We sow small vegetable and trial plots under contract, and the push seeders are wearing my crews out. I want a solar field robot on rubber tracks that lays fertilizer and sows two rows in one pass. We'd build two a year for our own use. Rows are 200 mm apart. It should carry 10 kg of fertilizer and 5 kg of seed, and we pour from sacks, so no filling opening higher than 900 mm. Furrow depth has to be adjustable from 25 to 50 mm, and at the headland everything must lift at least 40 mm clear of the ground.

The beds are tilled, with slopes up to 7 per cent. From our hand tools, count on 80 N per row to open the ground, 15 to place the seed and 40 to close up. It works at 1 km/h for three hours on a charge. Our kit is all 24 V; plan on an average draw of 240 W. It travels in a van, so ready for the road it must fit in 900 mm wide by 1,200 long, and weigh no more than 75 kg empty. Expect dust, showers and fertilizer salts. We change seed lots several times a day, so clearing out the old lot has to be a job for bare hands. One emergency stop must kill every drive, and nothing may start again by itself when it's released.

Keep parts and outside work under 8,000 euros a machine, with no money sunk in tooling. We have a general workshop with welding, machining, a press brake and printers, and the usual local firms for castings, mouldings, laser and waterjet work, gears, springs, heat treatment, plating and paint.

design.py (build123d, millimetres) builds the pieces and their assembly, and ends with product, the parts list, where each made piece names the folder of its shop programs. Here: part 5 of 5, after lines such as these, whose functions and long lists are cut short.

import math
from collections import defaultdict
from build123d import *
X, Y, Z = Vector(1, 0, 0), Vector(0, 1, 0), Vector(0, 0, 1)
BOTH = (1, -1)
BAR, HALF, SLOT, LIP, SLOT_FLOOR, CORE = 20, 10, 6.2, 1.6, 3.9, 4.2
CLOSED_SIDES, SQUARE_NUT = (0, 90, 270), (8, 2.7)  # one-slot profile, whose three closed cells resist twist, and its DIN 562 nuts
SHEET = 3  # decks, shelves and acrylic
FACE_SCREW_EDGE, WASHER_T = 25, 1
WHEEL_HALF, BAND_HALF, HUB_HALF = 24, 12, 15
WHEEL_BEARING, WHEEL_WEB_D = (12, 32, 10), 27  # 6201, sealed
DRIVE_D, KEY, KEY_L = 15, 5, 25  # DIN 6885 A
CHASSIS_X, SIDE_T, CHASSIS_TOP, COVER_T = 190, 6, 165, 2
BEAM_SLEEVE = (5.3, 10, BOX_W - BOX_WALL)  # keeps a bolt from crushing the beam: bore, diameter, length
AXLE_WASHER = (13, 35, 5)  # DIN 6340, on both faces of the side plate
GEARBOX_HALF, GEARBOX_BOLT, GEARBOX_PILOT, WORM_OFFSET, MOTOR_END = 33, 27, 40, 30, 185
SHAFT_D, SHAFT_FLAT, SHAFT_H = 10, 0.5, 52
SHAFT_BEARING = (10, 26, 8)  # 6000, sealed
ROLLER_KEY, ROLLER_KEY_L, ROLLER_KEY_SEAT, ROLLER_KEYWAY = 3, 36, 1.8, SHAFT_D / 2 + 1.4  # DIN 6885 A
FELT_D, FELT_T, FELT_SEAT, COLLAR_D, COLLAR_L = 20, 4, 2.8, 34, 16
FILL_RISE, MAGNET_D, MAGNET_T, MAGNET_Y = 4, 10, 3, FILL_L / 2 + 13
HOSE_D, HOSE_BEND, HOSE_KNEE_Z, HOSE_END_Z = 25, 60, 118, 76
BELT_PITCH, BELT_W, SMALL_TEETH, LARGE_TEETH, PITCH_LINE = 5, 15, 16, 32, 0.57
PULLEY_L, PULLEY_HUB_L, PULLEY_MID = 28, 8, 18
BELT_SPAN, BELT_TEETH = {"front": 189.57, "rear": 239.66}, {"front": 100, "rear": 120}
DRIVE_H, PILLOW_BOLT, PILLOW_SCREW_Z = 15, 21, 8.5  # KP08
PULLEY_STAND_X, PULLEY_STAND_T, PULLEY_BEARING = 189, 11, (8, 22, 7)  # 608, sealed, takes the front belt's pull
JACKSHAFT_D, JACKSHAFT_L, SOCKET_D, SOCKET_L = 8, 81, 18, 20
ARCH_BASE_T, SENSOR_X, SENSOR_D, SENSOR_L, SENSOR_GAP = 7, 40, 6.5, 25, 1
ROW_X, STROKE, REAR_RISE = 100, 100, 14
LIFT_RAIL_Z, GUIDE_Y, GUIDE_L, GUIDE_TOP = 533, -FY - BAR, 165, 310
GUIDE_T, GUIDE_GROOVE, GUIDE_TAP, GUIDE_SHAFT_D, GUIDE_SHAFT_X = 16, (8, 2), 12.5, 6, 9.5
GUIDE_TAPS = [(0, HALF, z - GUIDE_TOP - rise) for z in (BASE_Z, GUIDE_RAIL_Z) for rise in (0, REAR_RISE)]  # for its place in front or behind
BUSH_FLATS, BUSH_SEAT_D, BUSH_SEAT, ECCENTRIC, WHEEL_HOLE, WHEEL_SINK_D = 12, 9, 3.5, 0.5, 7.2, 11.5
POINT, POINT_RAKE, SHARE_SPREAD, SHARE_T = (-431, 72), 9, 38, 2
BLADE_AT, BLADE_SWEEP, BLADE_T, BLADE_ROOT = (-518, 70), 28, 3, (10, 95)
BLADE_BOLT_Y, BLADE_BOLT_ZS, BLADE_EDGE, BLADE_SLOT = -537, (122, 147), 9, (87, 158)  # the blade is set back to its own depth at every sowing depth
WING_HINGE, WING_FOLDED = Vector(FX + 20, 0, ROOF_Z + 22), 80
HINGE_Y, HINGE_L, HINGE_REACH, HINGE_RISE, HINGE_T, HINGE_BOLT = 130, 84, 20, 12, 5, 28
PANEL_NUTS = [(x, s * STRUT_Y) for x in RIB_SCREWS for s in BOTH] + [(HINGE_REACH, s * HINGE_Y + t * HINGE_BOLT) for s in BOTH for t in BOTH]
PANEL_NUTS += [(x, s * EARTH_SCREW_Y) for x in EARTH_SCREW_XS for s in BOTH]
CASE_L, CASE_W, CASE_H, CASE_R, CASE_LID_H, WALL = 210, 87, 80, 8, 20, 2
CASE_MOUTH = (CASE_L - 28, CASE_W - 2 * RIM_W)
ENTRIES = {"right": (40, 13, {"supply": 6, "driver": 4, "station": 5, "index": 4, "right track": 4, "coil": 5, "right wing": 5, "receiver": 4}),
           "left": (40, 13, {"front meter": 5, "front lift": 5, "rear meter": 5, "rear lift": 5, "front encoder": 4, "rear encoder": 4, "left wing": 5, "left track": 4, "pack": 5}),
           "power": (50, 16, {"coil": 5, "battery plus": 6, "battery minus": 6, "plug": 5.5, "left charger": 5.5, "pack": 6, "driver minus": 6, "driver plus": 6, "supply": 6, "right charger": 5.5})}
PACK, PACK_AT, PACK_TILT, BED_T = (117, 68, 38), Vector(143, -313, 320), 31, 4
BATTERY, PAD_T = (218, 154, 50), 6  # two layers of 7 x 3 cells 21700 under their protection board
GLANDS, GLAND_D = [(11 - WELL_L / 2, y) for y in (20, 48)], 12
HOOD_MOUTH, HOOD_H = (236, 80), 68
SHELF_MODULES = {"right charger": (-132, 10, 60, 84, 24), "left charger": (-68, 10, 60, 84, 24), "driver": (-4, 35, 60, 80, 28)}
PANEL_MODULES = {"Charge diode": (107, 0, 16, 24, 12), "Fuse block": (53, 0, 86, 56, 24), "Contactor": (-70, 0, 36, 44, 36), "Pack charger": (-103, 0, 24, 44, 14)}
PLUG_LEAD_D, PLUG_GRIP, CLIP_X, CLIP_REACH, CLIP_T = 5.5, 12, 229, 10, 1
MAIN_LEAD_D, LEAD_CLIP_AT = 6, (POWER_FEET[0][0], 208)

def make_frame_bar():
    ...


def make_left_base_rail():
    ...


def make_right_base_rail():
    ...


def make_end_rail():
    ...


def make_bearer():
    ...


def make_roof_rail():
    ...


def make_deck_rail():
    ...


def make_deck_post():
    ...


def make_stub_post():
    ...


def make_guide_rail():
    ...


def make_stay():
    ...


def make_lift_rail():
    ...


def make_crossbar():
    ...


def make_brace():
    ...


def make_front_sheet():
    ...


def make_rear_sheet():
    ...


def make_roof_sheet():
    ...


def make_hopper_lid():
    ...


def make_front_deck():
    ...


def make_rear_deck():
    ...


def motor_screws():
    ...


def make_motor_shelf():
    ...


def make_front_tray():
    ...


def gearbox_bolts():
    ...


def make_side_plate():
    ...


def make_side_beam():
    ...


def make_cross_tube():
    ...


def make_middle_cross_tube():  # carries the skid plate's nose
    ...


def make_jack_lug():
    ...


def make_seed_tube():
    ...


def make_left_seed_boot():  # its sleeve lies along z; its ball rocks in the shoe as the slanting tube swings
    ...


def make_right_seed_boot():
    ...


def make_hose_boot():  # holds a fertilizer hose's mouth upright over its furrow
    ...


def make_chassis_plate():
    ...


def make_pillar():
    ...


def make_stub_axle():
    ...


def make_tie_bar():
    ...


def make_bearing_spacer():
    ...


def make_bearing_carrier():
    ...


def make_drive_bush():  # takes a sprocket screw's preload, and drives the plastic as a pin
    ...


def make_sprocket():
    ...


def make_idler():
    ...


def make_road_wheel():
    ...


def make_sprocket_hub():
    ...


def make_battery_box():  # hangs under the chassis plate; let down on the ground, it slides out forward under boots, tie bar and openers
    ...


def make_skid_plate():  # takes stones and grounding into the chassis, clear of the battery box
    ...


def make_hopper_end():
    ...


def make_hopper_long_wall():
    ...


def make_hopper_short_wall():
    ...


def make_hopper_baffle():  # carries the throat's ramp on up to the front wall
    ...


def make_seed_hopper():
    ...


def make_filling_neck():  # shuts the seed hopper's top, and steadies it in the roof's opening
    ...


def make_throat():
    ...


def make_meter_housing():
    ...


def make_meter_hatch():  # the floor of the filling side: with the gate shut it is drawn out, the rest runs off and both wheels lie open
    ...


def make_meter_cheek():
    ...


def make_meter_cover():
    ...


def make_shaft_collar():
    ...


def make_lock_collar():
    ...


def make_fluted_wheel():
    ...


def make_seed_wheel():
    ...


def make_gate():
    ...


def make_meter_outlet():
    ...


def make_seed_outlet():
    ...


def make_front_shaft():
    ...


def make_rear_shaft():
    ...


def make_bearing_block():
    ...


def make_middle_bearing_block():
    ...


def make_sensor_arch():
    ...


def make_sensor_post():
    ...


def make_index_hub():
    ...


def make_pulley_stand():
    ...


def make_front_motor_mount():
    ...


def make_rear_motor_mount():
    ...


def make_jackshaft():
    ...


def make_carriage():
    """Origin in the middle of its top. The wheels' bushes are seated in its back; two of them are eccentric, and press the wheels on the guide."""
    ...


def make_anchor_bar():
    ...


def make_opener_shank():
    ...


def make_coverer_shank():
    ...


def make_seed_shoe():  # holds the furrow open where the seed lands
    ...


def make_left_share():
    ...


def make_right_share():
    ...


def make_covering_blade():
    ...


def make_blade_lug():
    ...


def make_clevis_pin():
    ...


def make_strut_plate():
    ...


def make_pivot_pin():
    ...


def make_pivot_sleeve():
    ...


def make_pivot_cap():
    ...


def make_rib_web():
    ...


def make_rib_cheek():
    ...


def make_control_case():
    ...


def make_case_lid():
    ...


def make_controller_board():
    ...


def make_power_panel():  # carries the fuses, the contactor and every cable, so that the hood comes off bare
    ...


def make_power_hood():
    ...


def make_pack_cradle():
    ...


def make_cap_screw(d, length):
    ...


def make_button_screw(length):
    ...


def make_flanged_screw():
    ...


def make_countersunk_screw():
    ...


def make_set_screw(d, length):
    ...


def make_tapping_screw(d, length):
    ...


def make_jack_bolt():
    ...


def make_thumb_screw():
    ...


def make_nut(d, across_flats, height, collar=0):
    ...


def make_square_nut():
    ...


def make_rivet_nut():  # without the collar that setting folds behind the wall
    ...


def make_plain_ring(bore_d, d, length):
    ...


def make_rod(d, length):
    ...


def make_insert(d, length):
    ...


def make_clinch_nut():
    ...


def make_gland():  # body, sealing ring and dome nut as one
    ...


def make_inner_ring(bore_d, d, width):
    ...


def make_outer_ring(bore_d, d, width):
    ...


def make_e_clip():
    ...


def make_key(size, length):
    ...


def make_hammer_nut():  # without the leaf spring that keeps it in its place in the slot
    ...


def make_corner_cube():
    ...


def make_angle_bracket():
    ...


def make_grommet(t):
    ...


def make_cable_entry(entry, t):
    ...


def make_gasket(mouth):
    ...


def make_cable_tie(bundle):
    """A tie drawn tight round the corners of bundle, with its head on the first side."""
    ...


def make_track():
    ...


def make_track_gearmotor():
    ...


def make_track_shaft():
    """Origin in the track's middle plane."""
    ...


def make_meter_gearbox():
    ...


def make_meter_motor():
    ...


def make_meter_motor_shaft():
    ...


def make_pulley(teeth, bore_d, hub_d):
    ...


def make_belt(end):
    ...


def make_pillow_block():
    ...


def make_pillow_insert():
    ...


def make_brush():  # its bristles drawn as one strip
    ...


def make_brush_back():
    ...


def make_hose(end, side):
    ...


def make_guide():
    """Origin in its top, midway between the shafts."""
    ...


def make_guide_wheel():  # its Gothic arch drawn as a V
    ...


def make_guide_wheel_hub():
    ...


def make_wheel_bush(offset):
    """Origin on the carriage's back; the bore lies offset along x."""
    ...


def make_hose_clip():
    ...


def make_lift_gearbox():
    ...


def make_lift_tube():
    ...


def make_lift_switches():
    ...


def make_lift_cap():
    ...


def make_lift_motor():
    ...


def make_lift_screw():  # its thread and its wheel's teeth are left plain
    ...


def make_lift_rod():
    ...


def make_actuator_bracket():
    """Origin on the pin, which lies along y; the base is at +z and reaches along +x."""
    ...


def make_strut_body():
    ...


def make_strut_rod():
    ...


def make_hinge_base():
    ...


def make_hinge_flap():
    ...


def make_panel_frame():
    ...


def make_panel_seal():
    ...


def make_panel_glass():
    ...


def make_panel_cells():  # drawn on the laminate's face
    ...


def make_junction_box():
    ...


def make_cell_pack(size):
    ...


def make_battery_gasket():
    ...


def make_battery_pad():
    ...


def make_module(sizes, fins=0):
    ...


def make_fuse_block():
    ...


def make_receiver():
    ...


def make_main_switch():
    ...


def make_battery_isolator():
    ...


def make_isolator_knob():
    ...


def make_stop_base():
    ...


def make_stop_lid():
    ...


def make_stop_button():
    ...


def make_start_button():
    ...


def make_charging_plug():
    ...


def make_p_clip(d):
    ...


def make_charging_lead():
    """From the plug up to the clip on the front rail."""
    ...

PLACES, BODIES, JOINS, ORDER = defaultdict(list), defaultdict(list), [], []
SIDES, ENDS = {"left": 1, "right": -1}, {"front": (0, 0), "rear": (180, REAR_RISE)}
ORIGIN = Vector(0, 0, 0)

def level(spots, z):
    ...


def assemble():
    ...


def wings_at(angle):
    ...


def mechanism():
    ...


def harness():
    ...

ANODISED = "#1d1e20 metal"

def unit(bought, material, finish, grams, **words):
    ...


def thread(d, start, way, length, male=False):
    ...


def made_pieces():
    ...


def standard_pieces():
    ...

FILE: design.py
def bought_pieces():
    worm = "self-locking worm gear motor 24 V, 150 W, 75:1, 40 rpm, 21 N m, Hall encoder, lip seal, keyed shaft 15"
    planetary = "planetary gear motor 36 mm, 24 V, 110 rpm, 1.5 N m, encoder"
    lift = "electric linear actuator 24 V, 750 N, 10 mm/s, 1.5 A, stroke 100, self-locking lead screw, two limit switches"
    strut = "tubular electric linear actuator 24 V, 500 N, 5 mm/s, 1 A, stroke 75, self-locking, two limit switches"
    panel = "framed solar panel 18 V 50 W, 700 x 510 x 25"
    pillow, leaves = "pillow block bearing KP08, bore 8", "die-cast cabinet hinge 84 x 58, steel pin 6"
    station = "emergency stop station for three, IP65, with latching mushroom 40, 1 NC, and green push button, 1 NO"
    switch = "sealed toggle switch 24 V 10 A, bush M12 x 0.75, with its nut"
    brush = "nylon strip brush, soft bristles of 0.2, back 8 x 6, 70 long"
    roller = "sealed double-row track roller 6 x 24 x 11, hardened steel, grooved for a 6 mm shaft, 2.3 kN static"
    rail = "twin-shaft roller guide rail 20 x 16, aluminium with two hardened chromed shafts of 6, cut to 165 and drilled to order"
    isolator = "surface-mount battery isolator switch 48 V 100 A, IP66, covered studs, knob that comes off"
    pigtail = "charging plug XT60 with dust cap, on a two-core cable of 0.75 mm2"
    gland = "black nylon gland M12 x 1.5 with sealing ring and locknut, closed on a 6 mm lead"
    light, dark = "aluminium", "#17181a plastic"
    return {
        "Hub washer": unit("large or penny washer ISO7093 M6, 18 x 1.6, zinc steel", "steel", "zinc steel", 2.8),
        "Wheel washer": unit("penny washer 6.4 x 25 x 1.5, stainless steel", "stainless steel", "#d4d6d6 metal", 5.4),
        "Axle washer": unit("hardened thick washer DIN6340 M12, 13 x 35 x 5", "steel", "blackened steel", 32),
        "Beam sleeve": unit("round spacer sleeve 5.3 x 10 x 18, black anodised aluminium", light, ANODISED, 2.7),
        "Wheel key": unit("parallel key DIN6885 A 3 x 3 x 36, stainless steel", "stainless steel", "stainless steel", 2.5),
        "Key": unit("parallel key DIN6885 A 5 x 5 x 25, steel C45", "steel C45", "steel", 4.7),
        "Thumb screw M4x8": unit("knurled thumb screw M4 x 8, with collar, head 16 x 9.5", "steel", "zinc steel", 8.4, threads=[thread(4, ORIGIN, -Z, 8, male=True)]),
        "Hammer nut": unit("hammer nut with retaining leaf spring for profile 20, slot 6, M5, steel", "steel", "zinc steel", 1, threads=[thread(5, Z * 1.3, -Z, 4.4)]),
        "Square nut M5": unit("square thin nut DIN562 M5, 8 x 8 x 2.7", "steel", "zinc steel", 1, threads=[thread(5, ORIGIN, Z, SQUARE_NUT[1])]),
        "Rivet nut M5": unit("blind rivet nut M5, flat head, sheet 0.5-3, steel", "steel", "zinc steel", 2, threads=[thread(5, Z * -6.5, -Z, 5.5)]),
        "Flanged screw M5x8": unit("flanged button head socket screw M5 x 8, flange 11.8", "steel", "blackened steel", 2.4, threads=[thread(5, ORIGIN, -Z, 8, male=True)]),
        "Corner cube": unit("three-way cube connector for profile 20", light, ANODISED, 10),
        "Angle bracket": unit("die-cast corner bracket 28 x 28 for profile 20", light, light, 15),
        "Actuator bracket": unit("mounting bracket for a linear actuator, pin 6", "steel", "zinc steel", 115),
        "Grommet": unit("rubber grommet for a 25 mm hole, 25 x 19, 2 mm panel", "rubber", "black rubber", 2.5, flexible=True),
        **{f"{entry.title()} cable entry": unit(f"membrane multi-cable grommet IP65 for a {d} mm hole, {len(cables)} cables", "rubber", "black rubber", round(d * d / 160), flexible=True) for entry, (d, _, cables) in ENTRIES.items()},
        **{name: unit("self-adhesive closed-cell EPDM foam strip 3 x 3", "foam", "black foam", 0.8) for name in ("Lid gasket", "Hood gasket")},
        "Cable gland": unit(gland, "PA6", dark, 3.9, threads=[thread(GLAND_D, ORIGIN, -Z, 7, male=True) | {"pitch": 1.5}]),
        "Gland nut": unit(gland, "PA6", dark, 1, threads=[thread(GLAND_D, ORIGIN, Z, 5) | {"pitch": 1.5}]),
        "Battery gasket": unit("self-adhesive closed-cell EPDM foam strip 5 x 3", "foam", "black foam", 1.5),
        "Battery pad": unit("self-adhesive EPDM foam pad 120 x 50 x 6", "foam", "black foam", 5),
        "Cable tie": unit("cable tie 3.6 x 140, nylon, 180 N", "PA6", dark, 0.6, flexible=True),
        "Battery tie": unit("releasable cable tie 3.6 x 300, nylon, 180 N", "PA6", "#0a55c8 plastic", 1.3, flexible=True),
        "Felt ring": unit("felt sealing ring 10 x 20 x 4", "felt", "grey felt", 0.4),
        "Track": unit("rubber track belt 90 wide, 42 lugs at pitch 40, corded", "rubber", "#2b2a27 rubber", 2200, flexible=True),
        "Track gearmotor": unit(worm, light, "#232a38 paint", 2500, threads=[thread(6, (s * GEARBOX_HALF, y, z), X * -s, 14) for s in BOTH for y, z in gearbox_bolts()]),
        "Track gearmotor shaft": unit(worm, "steel", "steel", 300, threads=[thread(6, Z * (HUB_HALF - 0.5), -Z, 16.5)]),
        "Meter gearbox": unit(planetary, "steel", "steel", 182, threads=[thread(3, p, -Z, 7) for p in level(motor_screws(), 0)]),
        "Meter motor": unit(planetary, "steel", "zinc steel", 227),
        "Meter motor shaft": unit(planetary, "steel", "steel", 11),
        "Small pulley": unit("timing pulley HTD 5M, 16 teeth, 15 mm belt, bore 8", light, light, 24, threads=[thread(4, (JACKSHAFT_D / 2, 0, PULLEY_HUB_L / 2), X, 4.5)]),
        "Large pulley": unit("timing pulley HTD 5M, 32 teeth, 15 mm belt, bore 10", light, light, 110, threads=[thread(4, (SHAFT_D / 2, 0, PULLEY_HUB_L / 2), X, 10)]),
        **{f"{end.title()} belt": unit(f"timing belt round-tooth 5 mm, 15 wide, endless, {teeth * BELT_PITCH} long, {teeth} teeth", "rubber", "black rubber", round(0.3 * teeth), flexible=True) for end, teeth in BELT_TEETH.items()},
        "Pillow block": unit(pillow, "zinc", "zinc", 30),
        "Pillow block inner ring": unit(pillow, "steel", "steel", 9, threads=[thread(3, (JACKSHAFT_D / 2, 0, PILLOW_SCREW_Z), X, 2.5)]),
        "Brush": unit(brush, "PA6", dark, 0.8, flexible=True),
        "Brush back": unit(brush, "PA6", dark, 3.6),
        **{f"{end.title()} {side} hose": unit("seed drill hose 21 x 25, PU with a rigid spiral, smooth bore, least bend radius 30", "TPU", "#55575a plastic", grams, flexible=True, tube=HOSE_D)
           for end, grams in zip(ENDS, (50, 17)) for side in SIDES},
        "Hose clip": unit("worm-drive hose clip 16 to 27, band 9", "stainless steel", "stainless steel", 10),
        "Guide": unit(rail, light, light, 115, threads=[thread(5, spot, -Y, GUIDE_TAP) for spot in GUIDE_TAPS]),
        "Guide shaft": unit(rail, "hardened shaft steel", "chrome", 36.5),
        "Guide wheel": unit(roller, "bearing steel 100Cr6", "steel", 22),
        "Guide wheel hub": unit(roller, "bearing steel 100Cr6", "steel", 6),
        "Wheel bush": unit("concentric mounting bush for a track roller, bore 6, hexagon 12", "stainless steel", "stainless steel", 5.3),
        "Eccentric bush": unit("eccentric mounting bush for a track roller, bore 6, hexagon 12, throw 0.5", "stainless steel", "stainless steel", 5.3),
        "Lift gearbox": unit(lift, "zinc", "#9b9d9a metal", 250),
        "Lift tube": unit(lift, light, "aluminium", 160),
        "Lift cap": unit(lift, "PA6", dark, 10),
        "Lift motor": unit(lift, "steel", "zinc steel", 260),
        "Lift limit switches": unit(lift, "PA6", dark, 6),
        "Lift screw": unit(lift, "steel", "steel", 120),
        "Lift rod": unit(lift, light, light, 60),
        "Wing actuator": unit(strut, light, "#6c6a64 metal", 430),
        "Wing actuator rod": unit(strut, light, light, 85),
        "Hinge base": unit(leaves, "zinc", "#1b1c1e paint", 110),
        "Hinge flap": unit(leaves, "zinc", "#1b1c1e paint", 90),
        "Panel frame": unit(panel, light, "#a9acab metal", 800, threads=[thread(5, p, Z, 11) for p in level(PANEL_NUTS, HINGE_RISE)]),
        "Panel glass": unit(panel, "glass", "#d5d3c8 plastic", 2720),
        "Panel seal": unit(panel, "silicone", "white rubber", 55),
        "Panel cells": unit(panel, "crystalline Si in EVA", "#8b8780 plastic", 170),
        "Junction box": unit(panel, "PC", dark, 80),
        "Main battery": unit("lithium-ion battery pack 24 V 30 Ah, 7S6P 21700, with protection board, thermistor, 50 A fuse and XT60 plug on a 200 mm lead", "PVC", "#2a2c30 plastic", 3200),
        "Blue battery": unit("lithium-ion battery pack 12 V 10 Ah, 3S4P 18650, with protection board, thermistor, 5 A fuse and a charging lead", "PVC", "#0a55c8 plastic", 620),
        "Solar charger": unit("potted step-up MPPT solar charge controller, IP67, 12 to 23 V in, 29.4 V 3 A out, off without a battery", light, dark, 190),
        "Pack charger": unit("step-down charger module, 24 V in, 12.6 V 1 A out, with reverse blocking", light, dark, 25),
        "Charge diode": unit("Schottky blocking diode module 45 V 10 A", "PA6", dark, 10),
        "Track driver": unit("potted dual H-bridge motor driver module 24 V, IP67, 2 x 20 A, current limit set to 14 A, serial input", light, ANODISED, 210),
        "Contactor": unit("dc contactor 60 A, 12 V coil, with a holding contact", "PA6", dark, 90),
        "Fuse block": unit("split-bus blade fuse block with minus bus: fuses 7.5 A, 5 A, 5 A, 40 A and 3 A on the battery's bar, 10 A on the other", "PA6", dark, 140),
        "Battery isolator": unit(isolator, "PA6", dark, 120),
        "Isolator knob": unit(isolator, "PA6", "#c0281e plastic", 11),
        "Receiver": unit("radio receiver 2.4 GHz, 5 V, serial output, fail-safe", "ABS", dark, 25),
        "Index sensor": unit("inductive proximity sensor 6.5 x 25, range 2 mm, 5 V, NPN", "stainless steel", "stainless steel", 4),
        "Main switch": unit(switch, "PA6", dark, 22, threads=[thread(12, Z * -SHEET, Z, 12, male=True) | {"pitch": 0.75}]),
        "Switch nut": unit(switch, "brass", "nickel", 2, threads=[thread(12, ORIGIN, Z, 2.5) | {"pitch": 0.75}]),
        "Stop station base": unit(station, "PC", "#3a3c3c plastic", 85),
        "Stop station lid": unit(station, "PC", "#d9b412 plastic", 125),
        "Stop button": unit(station, "PC", "#c0281e plastic", 25),
        "Start button": unit(station, "PC", "#1f8a3c plastic", 10),
        "Charging plug": unit(pigtail, "PA6", "#e8890c plastic", 8),
        "P-clip": unit("nylon P-clip for a 5.5 mm cable, hole M5", "PA6", dark, 0.6),
        "Lead clip": unit("nylon P-clip for a 6 mm cable, hole M5", "PA6", dark, 0.6),
        "Charging lead": unit(pigtail, "PVC", dark, 4),
    }


TIED_BAR = [(-HALF, -HALF), (HALF, -HALF), (HALF, HALF), (5, HALF + 5.5), (-5, HALF + 5.5), (-HALF, HALF)]
TIED_PACK = [(-PACK[1] / 2, -BED_T), (PACK[1] / 2, -BED_T), (PACK[1] / 2, PACK[2]), (-PACK[1] / 2, PACK[2])]


def copies(piece, part):
    return [place * part for place in PLACES[piece]]


if __name__ == "__main__":
    assemble()
    assembly = Compound(children=[
        *copies("Cross tube", make_cross_tube()),  # Cross tube
        *copies("Middle cross tube", make_middle_cross_tube()),  # Middle cross tube
        *copies("Rivet nut M5", make_rivet_nut()),  # Rivet nut M5
        *copies("Side plate", make_side_plate()),  # Side plate
        *copies("Side beam", make_side_beam()),  # Side beam
        *copies("Jack lug", make_jack_lug()),  # Jack lug
        *copies("Tie bar", make_tie_bar()),  # Tie bar
        *copies("Track gearmotor", make_track_gearmotor()),  # Track gearmotor
        *copies("Track gearmotor shaft", make_track_shaft()),  # Track gearmotor shaft
        *copies("Screw M6x16", make_cap_screw(6, 16)),  # Screw M6x16
        *copies("Key", make_key(KEY, KEY_L)),  # Key
        *copies("Sprocket hub", make_sprocket_hub()),  # Sprocket hub

        *copies("Sprocket", make_sprocket()),  # Sprocket
        *copies("Drive bush", make_drive_bush()),  # Drive bush
        *copies("Washer M6", make_plain_ring(6.4, 12, 1.6)),  # Washer M6
        *copies("Screw M6x30", make_cap_screw(6, 30)),  # Screw M6x30
        *copies("Hub washer", make_plain_ring(6.4, 18, 1.6)),  # Hub washer
        *copies("Wheel washer", make_plain_ring(6.4, 25, 1.5)),  # Wheel washer
        *copies("Stub axle", make_stub_axle()),  # Stub axle
        *copies("Axle washer", make_plain_ring(*AXLE_WASHER)),  # Axle washer
        *copies("Bearing carrier", make_bearing_carrier()),  # Bearing carrier
        *copies("Tapping screw 4.2x16", make_tapping_screw(4.2, 16)),  # Tapping screw 4.2x16
        *copies("Idler", make_idler()),  # Idler
        *copies("Bearing 6201 inner ring", make_inner_ring(*WHEEL_BEARING)),  # Bearing 6201 inner ring
        *copies("Bearing 6201 outer ring", make_outer_ring(*WHEEL_BEARING)),  # Bearing 6201 outer ring
        *copies("Bearing spacer", make_bearing_spacer()),  # Bearing spacer
        *copies("Lock nut M12", make_nut(12, 18, 10.8, 3.6)),  # Lock nut M12
        *copies("Road wheel", make_road_wheel()),  # Road wheel
        *copies("Track", make_track()),  # Track
        *copies("Nut M8", make_nut(8, 13, 6.8)),  # Nut M8
        *copies("Jack bolt M8x80", make_jack_bolt()),  # Jack bolt M8x80
        *copies("Chassis plate", make_chassis_plate()),  # Chassis plate
        *copies("Pillar", make_pillar()),  # Pillar
        *copies("Grommet", make_grommet(COVER_T)),  # Grommet
        *copies("Clinch nut M5", make_clinch_nut()),  # Clinch nut M5
        *copies("Clinch stud M5x12", make_rod(5, 12)),  # Clinch stud M5x12
        *copies("Cable gland", make_gland()),  # Cable gland
        *copies("Gland nut", make_nut(GLAND_D, 18, 5)),  # Gland nut
        *copies("Hose boot", make_hose_boot()),  # Hose boot
        *copies("Left seed boot", make_left_seed_boot()),  # Left seed boot
        *copies("Right seed boot", make_right_seed_boot()),  # Right seed boot
        *copies("Seed tube", make_seed_tube()),  # Seed tube
        *copies("Screw M4x6", make_cap_screw(4, 6)),  # Screw M4x6
        *copies("Skid plate", make_skid_plate()),  # Skid plate
        *copies("Battery box", make_battery_box()),  # Battery box
        *copies("Battery gasket", make_battery_gasket()),  # Battery gasket
        *copies("Main battery", make_cell_pack(BATTERY)),  # Main battery
        *copies("Battery pad", make_battery_pad()),  # Battery pad
        *copies("Washer M5", make_plain_ring(5.3, 10, WASHER_T)),  # Washer M5
        *copies("Screw M5x14", make_cap_screw(5, 14)),  # Screw M5x14
        *copies("Screw M5x12", make_cap_screw(5, 12)),  # Screw M5x12
        *copies("Lock nut M5", make_nut(5, 8, 4.7, 1.5)),  # Lock nut M5
        *copies("Left base rail", make_left_base_rail()),  # Left base rail
        *copies("Frame bar", make_frame_bar()),  # Frame bar
        *copies("Bearer", make_bearer()),  # Bearer
        *copies("Right base rail", make_right_base_rail()),  # Right base rail
        *copies("Screw M5x25", make_cap_screw(5, 25)),  # Screw M5x25
        *copies("Corner cube", make_corner_cube()),  # Corner cube
        *copies("End rail", make_end_rail()),  # End rail
        *copies("Stub post", make_stub_post()),  # Stub post
        *copies("Guide rail", make_guide_rail()),  # Guide rail
        *copies("Countersunk screw M5x16", make_countersunk_screw()),  # Countersunk screw M5x16
        *copies("Deck post", make_deck_post()),  # Deck post
        *copies("Deck rail", make_deck_rail()),  # Deck rail
        *copies("Hammer nut", make_hammer_nut()),  # Hammer nut
        *copies("Brace", make_brace()),  # Brace
        *copies("Screw M5x10", make_cap_screw(5, 10)),  # Screw M5x10
        *copies("Guide", make_guide()),  # Guide
        *copies("Guide shaft", make_rod(GUIDE_SHAFT_D, GUIDE_L)),  # Guide shaft
        *copies("Stay", make_stay()),  # Stay
        *copies("Motor shelf", make_motor_shelf()),  # Motor shelf
        *copies("Button screw M5x8", make_button_screw(8)),  # Button screw M5x8
        *copies("Front motor mount", make_front_motor_mount()),  # Front motor mount
        *copies("Rear motor mount", make_rear_motor_mount()),  # Rear motor mount
        *copies("Meter gearbox", make_meter_gearbox()),  # Meter gearbox
        *copies("Meter motor", make_meter_motor()),  # Meter motor
        *copies("Meter motor shaft", make_meter_motor_shaft()),  # Meter motor shaft
        *copies("Screw M3x10", make_cap_screw(3, 10)),  # Screw M3x10
        *copies("Small pulley", make_pulley(SMALL_TEETH, JACKSHAFT_D, 17)),  # Small pulley
        *copies("Set screw M4x5", make_set_screw(4, 5)),  # Set screw M4x5
        *copies("Jackshaft", make_jackshaft()),  # Jackshaft
        *copies("Pulley stand", make_pulley_stand()),  # Pulley stand
        *copies("Bearing 608 inner ring", make_inner_ring(*PULLEY_BEARING)),  # Bearing 608 inner ring
        *copies("Bearing 608 outer ring", make_outer_ring(*PULLEY_BEARING)),  # Bearing 608 outer ring
        *copies("Set screw M5x6", make_set_screw(5, 6)),  # Set screw M5x6
        *copies("Set screw M5x10", make_set_screw(5, 10)),  # Set screw M5x10
        *copies("Pillow block", make_pillow_block()),  # Pillow block
        *copies("Pillow block inner ring", make_pillow_insert()),  # Pillow block inner ring
        *copies("Set screw M3x4", make_set_screw(3, 4)),  # Set screw M3x4
        *copies("Screw M5x16", make_cap_screw(5, 16)),  # Screw M5x16
        *copies("Solar charger", make_module(SHELF_MODULES["left charger"])),  # Solar charger
        *copies("Screw M3x6", make_cap_screw(3, 6)),  # Screw M3x6
        *copies("Track driver", make_module(SHELF_MODULES["driver"], 7)),  # Track driver
        *copies("Power panel", make_power_panel()),  # Power panel
        *copies("Power cable entry", make_cable_entry("power", SHEET)),  # Power cable entry
        *copies("Contactor", make_module(PANEL_MODULES["Contactor"])),  # Contactor
        *copies("Pack charger", make_module(PANEL_MODULES["Pack charger"])),  # Pack charger
        *copies("Charge diode", make_module(PANEL_MODULES["Charge diode"])),  # Charge diode
        *copies("Fuse block", make_fuse_block()),  # Fuse block
        *copies("Power hood", make_power_hood()),  # Power hood
        *copies("Hood gasket", make_gasket(HOOD_MOUTH)),  # Hood gasket
        *copies("Main switch", make_main_switch()),  # Main switch
        *copies("Switch nut", make_nut(12, 15, 2.5)),  # Switch nut
        *copies("Front tray", make_front_tray()),  # Front tray
        *copies("Control case", make_control_case()),  # Control case
        *copies("Controller board", make_controller_board()),  # Controller board
        *copies("Tapping screw 2.9x9.5", make_tapping_screw(2.9, 9.5)),  # Tapping screw 2.9x9.5
        *copies("Case lid", make_case_lid()),  # Case lid
        *copies("Lid gasket", make_gasket(CASE_MOUTH)),  # Lid gasket
        *copies("Left cable entry", make_cable_entry("left", WALL)),  # Left cable entry
        *copies("Right cable entry", make_cable_entry("right", WALL)),  # Right cable entry
        *copies("Pack cradle", make_pack_cradle()),  # Pack cradle
        *copies("Blue battery", make_cell_pack(PACK)),  # Blue battery
        *copies("Battery tie", make_cable_tie(TIED_PACK)),  # Battery tie
        *copies("Strut plate", make_strut_plate()),  # Strut plate
        *copies("Meter housing", make_meter_housing()),  # Meter housing
        *copies("Meter hatch", make_meter_hatch()),  # Meter hatch
        *copies("Brush", make_brush()),  # Brush
        *copies("Brush back", make_brush_back()),  # Brush back
        *copies("Gate", make_gate()),  # Gate
        *copies("Throat", make_throat()),  # Throat
        *copies("Insert M4", make_insert(4, 6)),  # Insert M4
        *copies("Tapping screw 4.2x19", make_tapping_screw(4.2, 19)),  # Tapping screw 4.2x19
        *copies("Thumb screw M4x8", make_thumb_screw()),  # Thumb screw M4x8
        *copies("Front deck", make_front_deck()),  # Front deck
        *copies("Meter outlet", make_meter_outlet()),  # Meter outlet
        *copies("Seed outlet", make_seed_outlet()),  # Seed outlet
        *copies("Front shaft", make_front_shaft()),  # Front shaft
        *copies("Fluted wheel", make_fluted_wheel()),  # Fluted wheel
        *copies("Wheel key", make_key(ROLLER_KEY, ROLLER_KEY_L)),  # Wheel key
        *copies("Meter cheek", make_meter_cheek()),  # Meter cheek
        *copies("Tapping screw 4.2x13", make_tapping_screw(4.2, 13)),  # Tapping screw 4.2x13
        *copies("Felt ring", make_plain_ring(SHAFT_D, FELT_D, FELT_T)),  # Felt ring
        *copies("Meter cover", make_meter_cover()),  # Meter cover
        *copies("Screw M4x12", make_cap_screw(4, 12)),  # Screw M4x12
        *copies("Shaft collar", make_shaft_collar()),  # Shaft collar
        *copies("Set screw M5x12", make_set_screw(5, 12)),  # Set screw M5x12
        *copies("Index hub", make_index_hub()),  # Index hub
        *copies("Sensor arch", make_sensor_arch()),  # Sensor arch
        *copies("Screw M3x16", make_cap_screw(3, 16)),  # Screw M3x16
        *copies("Sensor post", make_sensor_post()),  # Sensor post
        *copies("Screw M4x16", make_cap_screw(4, 16)),  # Screw M4x16
        *copies("Index sensor", make_rod(SENSOR_D, SENSOR_L)),  # Index sensor
        *copies("Receiver", make_receiver()),  # Receiver
        *copies("Bearing block", make_bearing_block()),  # Bearing block
        *copies("Middle bearing block", make_middle_bearing_block()),  # Middle bearing block
        *copies("Lock collar", make_lock_collar()),  # Lock collar
        *copies("Bearing 6000 inner ring", make_inner_ring(*SHAFT_BEARING)),  # Bearing 6000 inner ring
        *copies("Bearing 6000 outer ring", make_outer_ring(*SHAFT_BEARING)),  # Bearing 6000 outer ring
        *copies("Large pulley", make_pulley(LARGE_TEETH, SHAFT_D, 30)),  # Large pulley
        *copies("Set screw M4x10", make_set_screw(4, 10)),  # Set screw M4x10
        *copies("Screw M5x20", make_cap_screw(5, 20)),  # Screw M5x20
        *copies("Front belt", make_belt("front")),  # Front belt
        *copies("Front left hose", make_hose("front", 1)),  # Front left hose
        *copies("Hose clip", make_hose_clip()),  # Hose clip
        *copies("Front right hose", make_hose("front", -1)),  # Front right hose
        *copies("Rear deck", make_rear_deck()),  # Rear deck
        *copies("Rear shaft", make_rear_shaft()),  # Rear shaft
        *copies("Seed wheel", make_seed_wheel()),  # Seed wheel
        *copies("Screw M5x18", make_cap_screw(5, 18)),  # Screw M5x18
        *copies("Rear belt", make_belt("rear")),  # Rear belt
        *copies("Rear left hose", make_hose("rear", 1)),  # Rear left hose
        *copies("Rear right hose", make_hose("rear", -1)),  # Rear right hose
        *copies("Roof rail", make_roof_rail()),  # Roof rail
        *copies("Hinge base", make_hinge_base()),  # Hinge base
        *copies("Hinge flap", make_hinge_flap()),  # Hinge flap
        *copies("Panel frame", make_panel_frame()),  # Panel frame
        *copies("Panel glass", make_panel_glass()),  # Panel glass
        *copies("Panel seal", make_panel_seal()),  # Panel seal
        *copies("Panel cells", make_panel_cells()),  # Panel cells
        *copies("Junction box", make_junction_box()),  # Junction box
        *copies("Rib web", make_rib_web()),  # Rib web
        *copies("Rib cheek", make_rib_cheek()),  # Rib cheek
        *copies("Wing actuator", make_strut_body()),  # Wing actuator
        *copies("Wing actuator rod", make_strut_rod()),  # Wing actuator rod
        *copies("Clevis pin", make_clevis_pin()),  # Clevis pin
        *copies("E-clip", make_e_clip()),  # E-clip
        *copies("Pivot pin", make_pivot_pin()),  # Pivot pin
        *copies("Pivot sleeve", make_pivot_sleeve()),  # Pivot sleeve
        *copies("Pivot cap", make_pivot_cap()),  # Pivot cap
        *copies("Angle bracket", make_angle_bracket()),  # Angle bracket
        *copies("Lift rail", make_lift_rail()),  # Lift rail
        *copies("Square nut M5", make_square_nut()),  # Square nut M5
        *copies("Carriage", make_carriage()),  # Carriage
        *copies("Guide wheel", make_guide_wheel()),  # Guide wheel
        *copies("Guide wheel hub", make_guide_wheel_hub()),  # Guide wheel hub
        *copies("Wheel bush", make_wheel_bush(0)),  # Wheel bush
        *copies("Eccentric bush", make_wheel_bush(ECCENTRIC)),  # Eccentric bush
        *copies("Screw M6x35", make_cap_screw(6, 35)),  # Screw M6x35
        *copies("Thin nut M6", make_nut(6, 10, 3)),  # Thin nut M6
        *copies("Button screw M5x16", make_button_screw(16)),  # Button screw M5x16
        *copies("Thin nut M5", make_nut(5, 8, 2.5)),  # Thin nut M5
        *copies("Anchor bar", make_anchor_bar()),  # Anchor bar
        *copies("Beam sleeve", make_plain_ring(*BEAM_SLEEVE)),  # Beam sleeve
        *copies("Screw M5x35", make_cap_screw(5, 35)),  # Screw M5x35
        *copies("Opener shank", make_opener_shank()),  # Opener shank
        *copies("Left share", make_left_share()),  # Left share
        *copies("Right share", make_right_share()),  # Right share
        *copies("Crossbar", make_crossbar()),  # Crossbar
        *copies("Actuator bracket", make_actuator_bracket()),  # Actuator bracket
        *copies("Screw M5x8", make_cap_screw(5, 8)),  # Screw M5x8
        *copies("Lift gearbox", make_lift_gearbox()),  # Lift gearbox
        *copies("Lift tube", make_lift_tube()),  # Lift tube
        *copies("Lift cap", make_lift_cap()),  # Lift cap
        *copies("Lift motor", make_lift_motor()),  # Lift motor
        *copies("Lift limit switches", make_lift_switches()),  # Lift limit switches
        *copies("Lift screw", make_lift_screw()),  # Lift screw
        *copies("Lift rod", make_lift_rod()),  # Lift rod
        *copies("Coverer shank", make_coverer_shank()),  # Coverer shank
        *copies("Covering blade", make_covering_blade()),  # Covering blade
        *copies("Blade lug", make_blade_lug()),  # Blade lug
        *copies("Seed shoe", make_seed_shoe()),  # Seed shoe
        *copies("Hopper end", make_hopper_end()),  # Hopper end
        *copies("Hopper long wall", make_hopper_long_wall()),  # Hopper long wall
        *copies("Hopper short wall", make_hopper_short_wall()),  # Hopper short wall
        *copies("Hopper baffle", make_hopper_baffle()),  # Hopper baffle
        *copies("Button screw M5x6", make_button_screw(6)),  # Button screw M5x6
        *copies("Seed hopper", make_seed_hopper()),  # Seed hopper
        *copies("Filling neck", make_filling_neck()),  # Filling neck
        *copies("Roof sheet", make_roof_sheet()),  # Roof sheet
        *copies("Hopper lid", make_hopper_lid()),  # Hopper lid
        *copies("Magnet", make_rod(MAGNET_D, MAGNET_T)),  # Magnet
        *copies("Front sheet", make_front_sheet()),  # Front sheet
        *copies("Rear sheet", make_rear_sheet()),  # Rear sheet
        *copies("Flanged screw M5x8", make_flanged_screw()),  # Flanged screw M5x8
        *copies("Battery isolator", make_battery_isolator()),  # Battery isolator
        *copies("Isolator knob", make_isolator_knob()),  # Isolator knob
        *copies("Lead clip", make_p_clip(MAIN_LEAD_D)),  # Lead clip
        *copies("Stop station base", make_stop_base()),  # Stop station base
        *copies("Stop station lid", make_stop_lid()),  # Stop station lid
        *copies("Stop button", make_stop_button()),  # Stop button
        *copies("Start button", make_start_button()),  # Start button
        *copies("Button screw M5x12", make_button_screw(12)),  # Button screw M5x12
        *copies("Cable tie", make_cable_tie(TIED_BAR)),  # Cable tie
        *copies("Charging plug", make_charging_plug()),  # Charging plug
        *copies("Charging lead", make_charging_lead()),  # Charging lead
        *copies("P-clip", make_p_clip(PLUG_LEAD_D)),  # P-clip
    ])
    product = {
        "name": "Solar tracked two-row sower",
        "yearly": 2,
        "pieces": made_pieces() | standard_pieces() | bought_pieces(),
        "bodies": dict(BODIES),
        "joins": JOINS,
        **mechanism(),
        "rolls": {"along": [0, -1, 0], "wheels": [["left track", "Sprocket-1"], ["right track", "Sprocket-2"]], "driven_by": "left track"},  # both sprockets drive, and roll on their tracks
        "tools": [{"on": "Opener shank-1", "at": [ROW_X, *POINT], "payload_kg": 10},
                  {"on": "Coverer shank-1", "at": [-ROW_X, -BLADE_AT[0], BLADE_BOLT_ZS[0] + REAR_RISE], "payload_kg": 10}],
        "carries": [{"on": ["Hopper long wall-1"], "newtons": 100}, {"on": ["Seed hopper-1"], "newtons": 50}],  # 10 kg of fertilizer and 5 kg of seed
        # Solar rails, 2 x 18 V 2.8 A: each wing's red and black lead run down the posts to a step-up charger of its own.
        # Battery rail, 24 V 30 Ah: the main battery through its isolator; both chargers (5 A fuses) and, through a blocking diode, the XT60 plug (7.5 A) feed it.
        # It feeds the pack charger (3 A) ahead of the contactor, so a flat blue battery is charged with the machine stopped.
        # Drive rail, 24 V, 35 A with both tracks at their limit and all else running: 40 A fuse, 60 A contactor, 6 mm2 leads; it feeds track driver and board (10 A).
        # Control rail, 12 V 10 Ah, 2 A: the blue battery, through the main switch; the pack charger tops it up by its red lead.
        # Stop circuit, 0.2 A: main switch, stop button, start button with the holding contact across it, coil, the controller's transistor (A4).
        # It cuts all eight drives, and they stay off until start is pressed; the controller stays on and reads the stop button at A5.
        # Track motors, 8 A each, limited to 14 A: dual track driver, 2 x 2.5 mm2; their encoders go to D2 and D3.
        # Lifts 1.5 A and wing struts 1 A, limited to 1.5 A, meter motors 1.2 A, limited to 2.9 A, PWM from D9 and D10, reversed by D13: a DRV8871 each, 2 x 0.5 mm2.
        # The actuators stop at their own limit switches; the meter encoders go to A1 and A2, the index sensor to A3, the batteries' volts to A6 and A7.
        # Logic rail, 5 V 1 A: a fused converter on the board feeds controller, encoders and receiver (RX); TX goes to the track driver.
        # Panels, main battery, track driver and the links under the hood have single leads; every other cable is sheathed, and those that
        # pass over the fuse block leave their minus core on its bus.
        "cables": harness(),
        "digs": [f"{piece}-{k}" for piece in ("Opener shank", "Left share", "Right share", "Coverer shank", "Covering blade", "Blade lug", "Seed shoe") for k in (1, 2)],
        "order": ORDER,
        "show": [{"move": {**wings_at(0), "front lift": STROKE, "rear lift": STROKE}, "seconds": 1.2},
                 {"move": {"left track": 360, "right track": 360, "front meter": 360, "rear meter": 360}, "seconds": 2.4, "steady": True},
                 {"move": {**wings_at(WING_FOLDED), "front lift": 0, "rear lift": 0}, "seconds": 1.5},
                 {"move": {"left wing": 0, "right wing": 0}, "seconds": 1.2}],
        "spec": {"grams": 60000,
                 "size": [1570, 1010, 815], "volts": 24, "watts": 240, "run_hours": 3,  # mean draw at 1 km/h in a tilled bed
                 "loads": [{"on": f"Opener shank-{k}", "newtons": 80, "way": [0, 1, 0], "at": [s * ROW_X, *POINT]} for k, s in enumerate(BOTH, 1)]
                 + [{"on": f"{piece}-{k}", "newtons": newtons, "way": [0, 1, 0]} for piece, newtons in (("Covering blade", 40), ("Seed shoe", 15)) for k in (1, 2)]},
    }
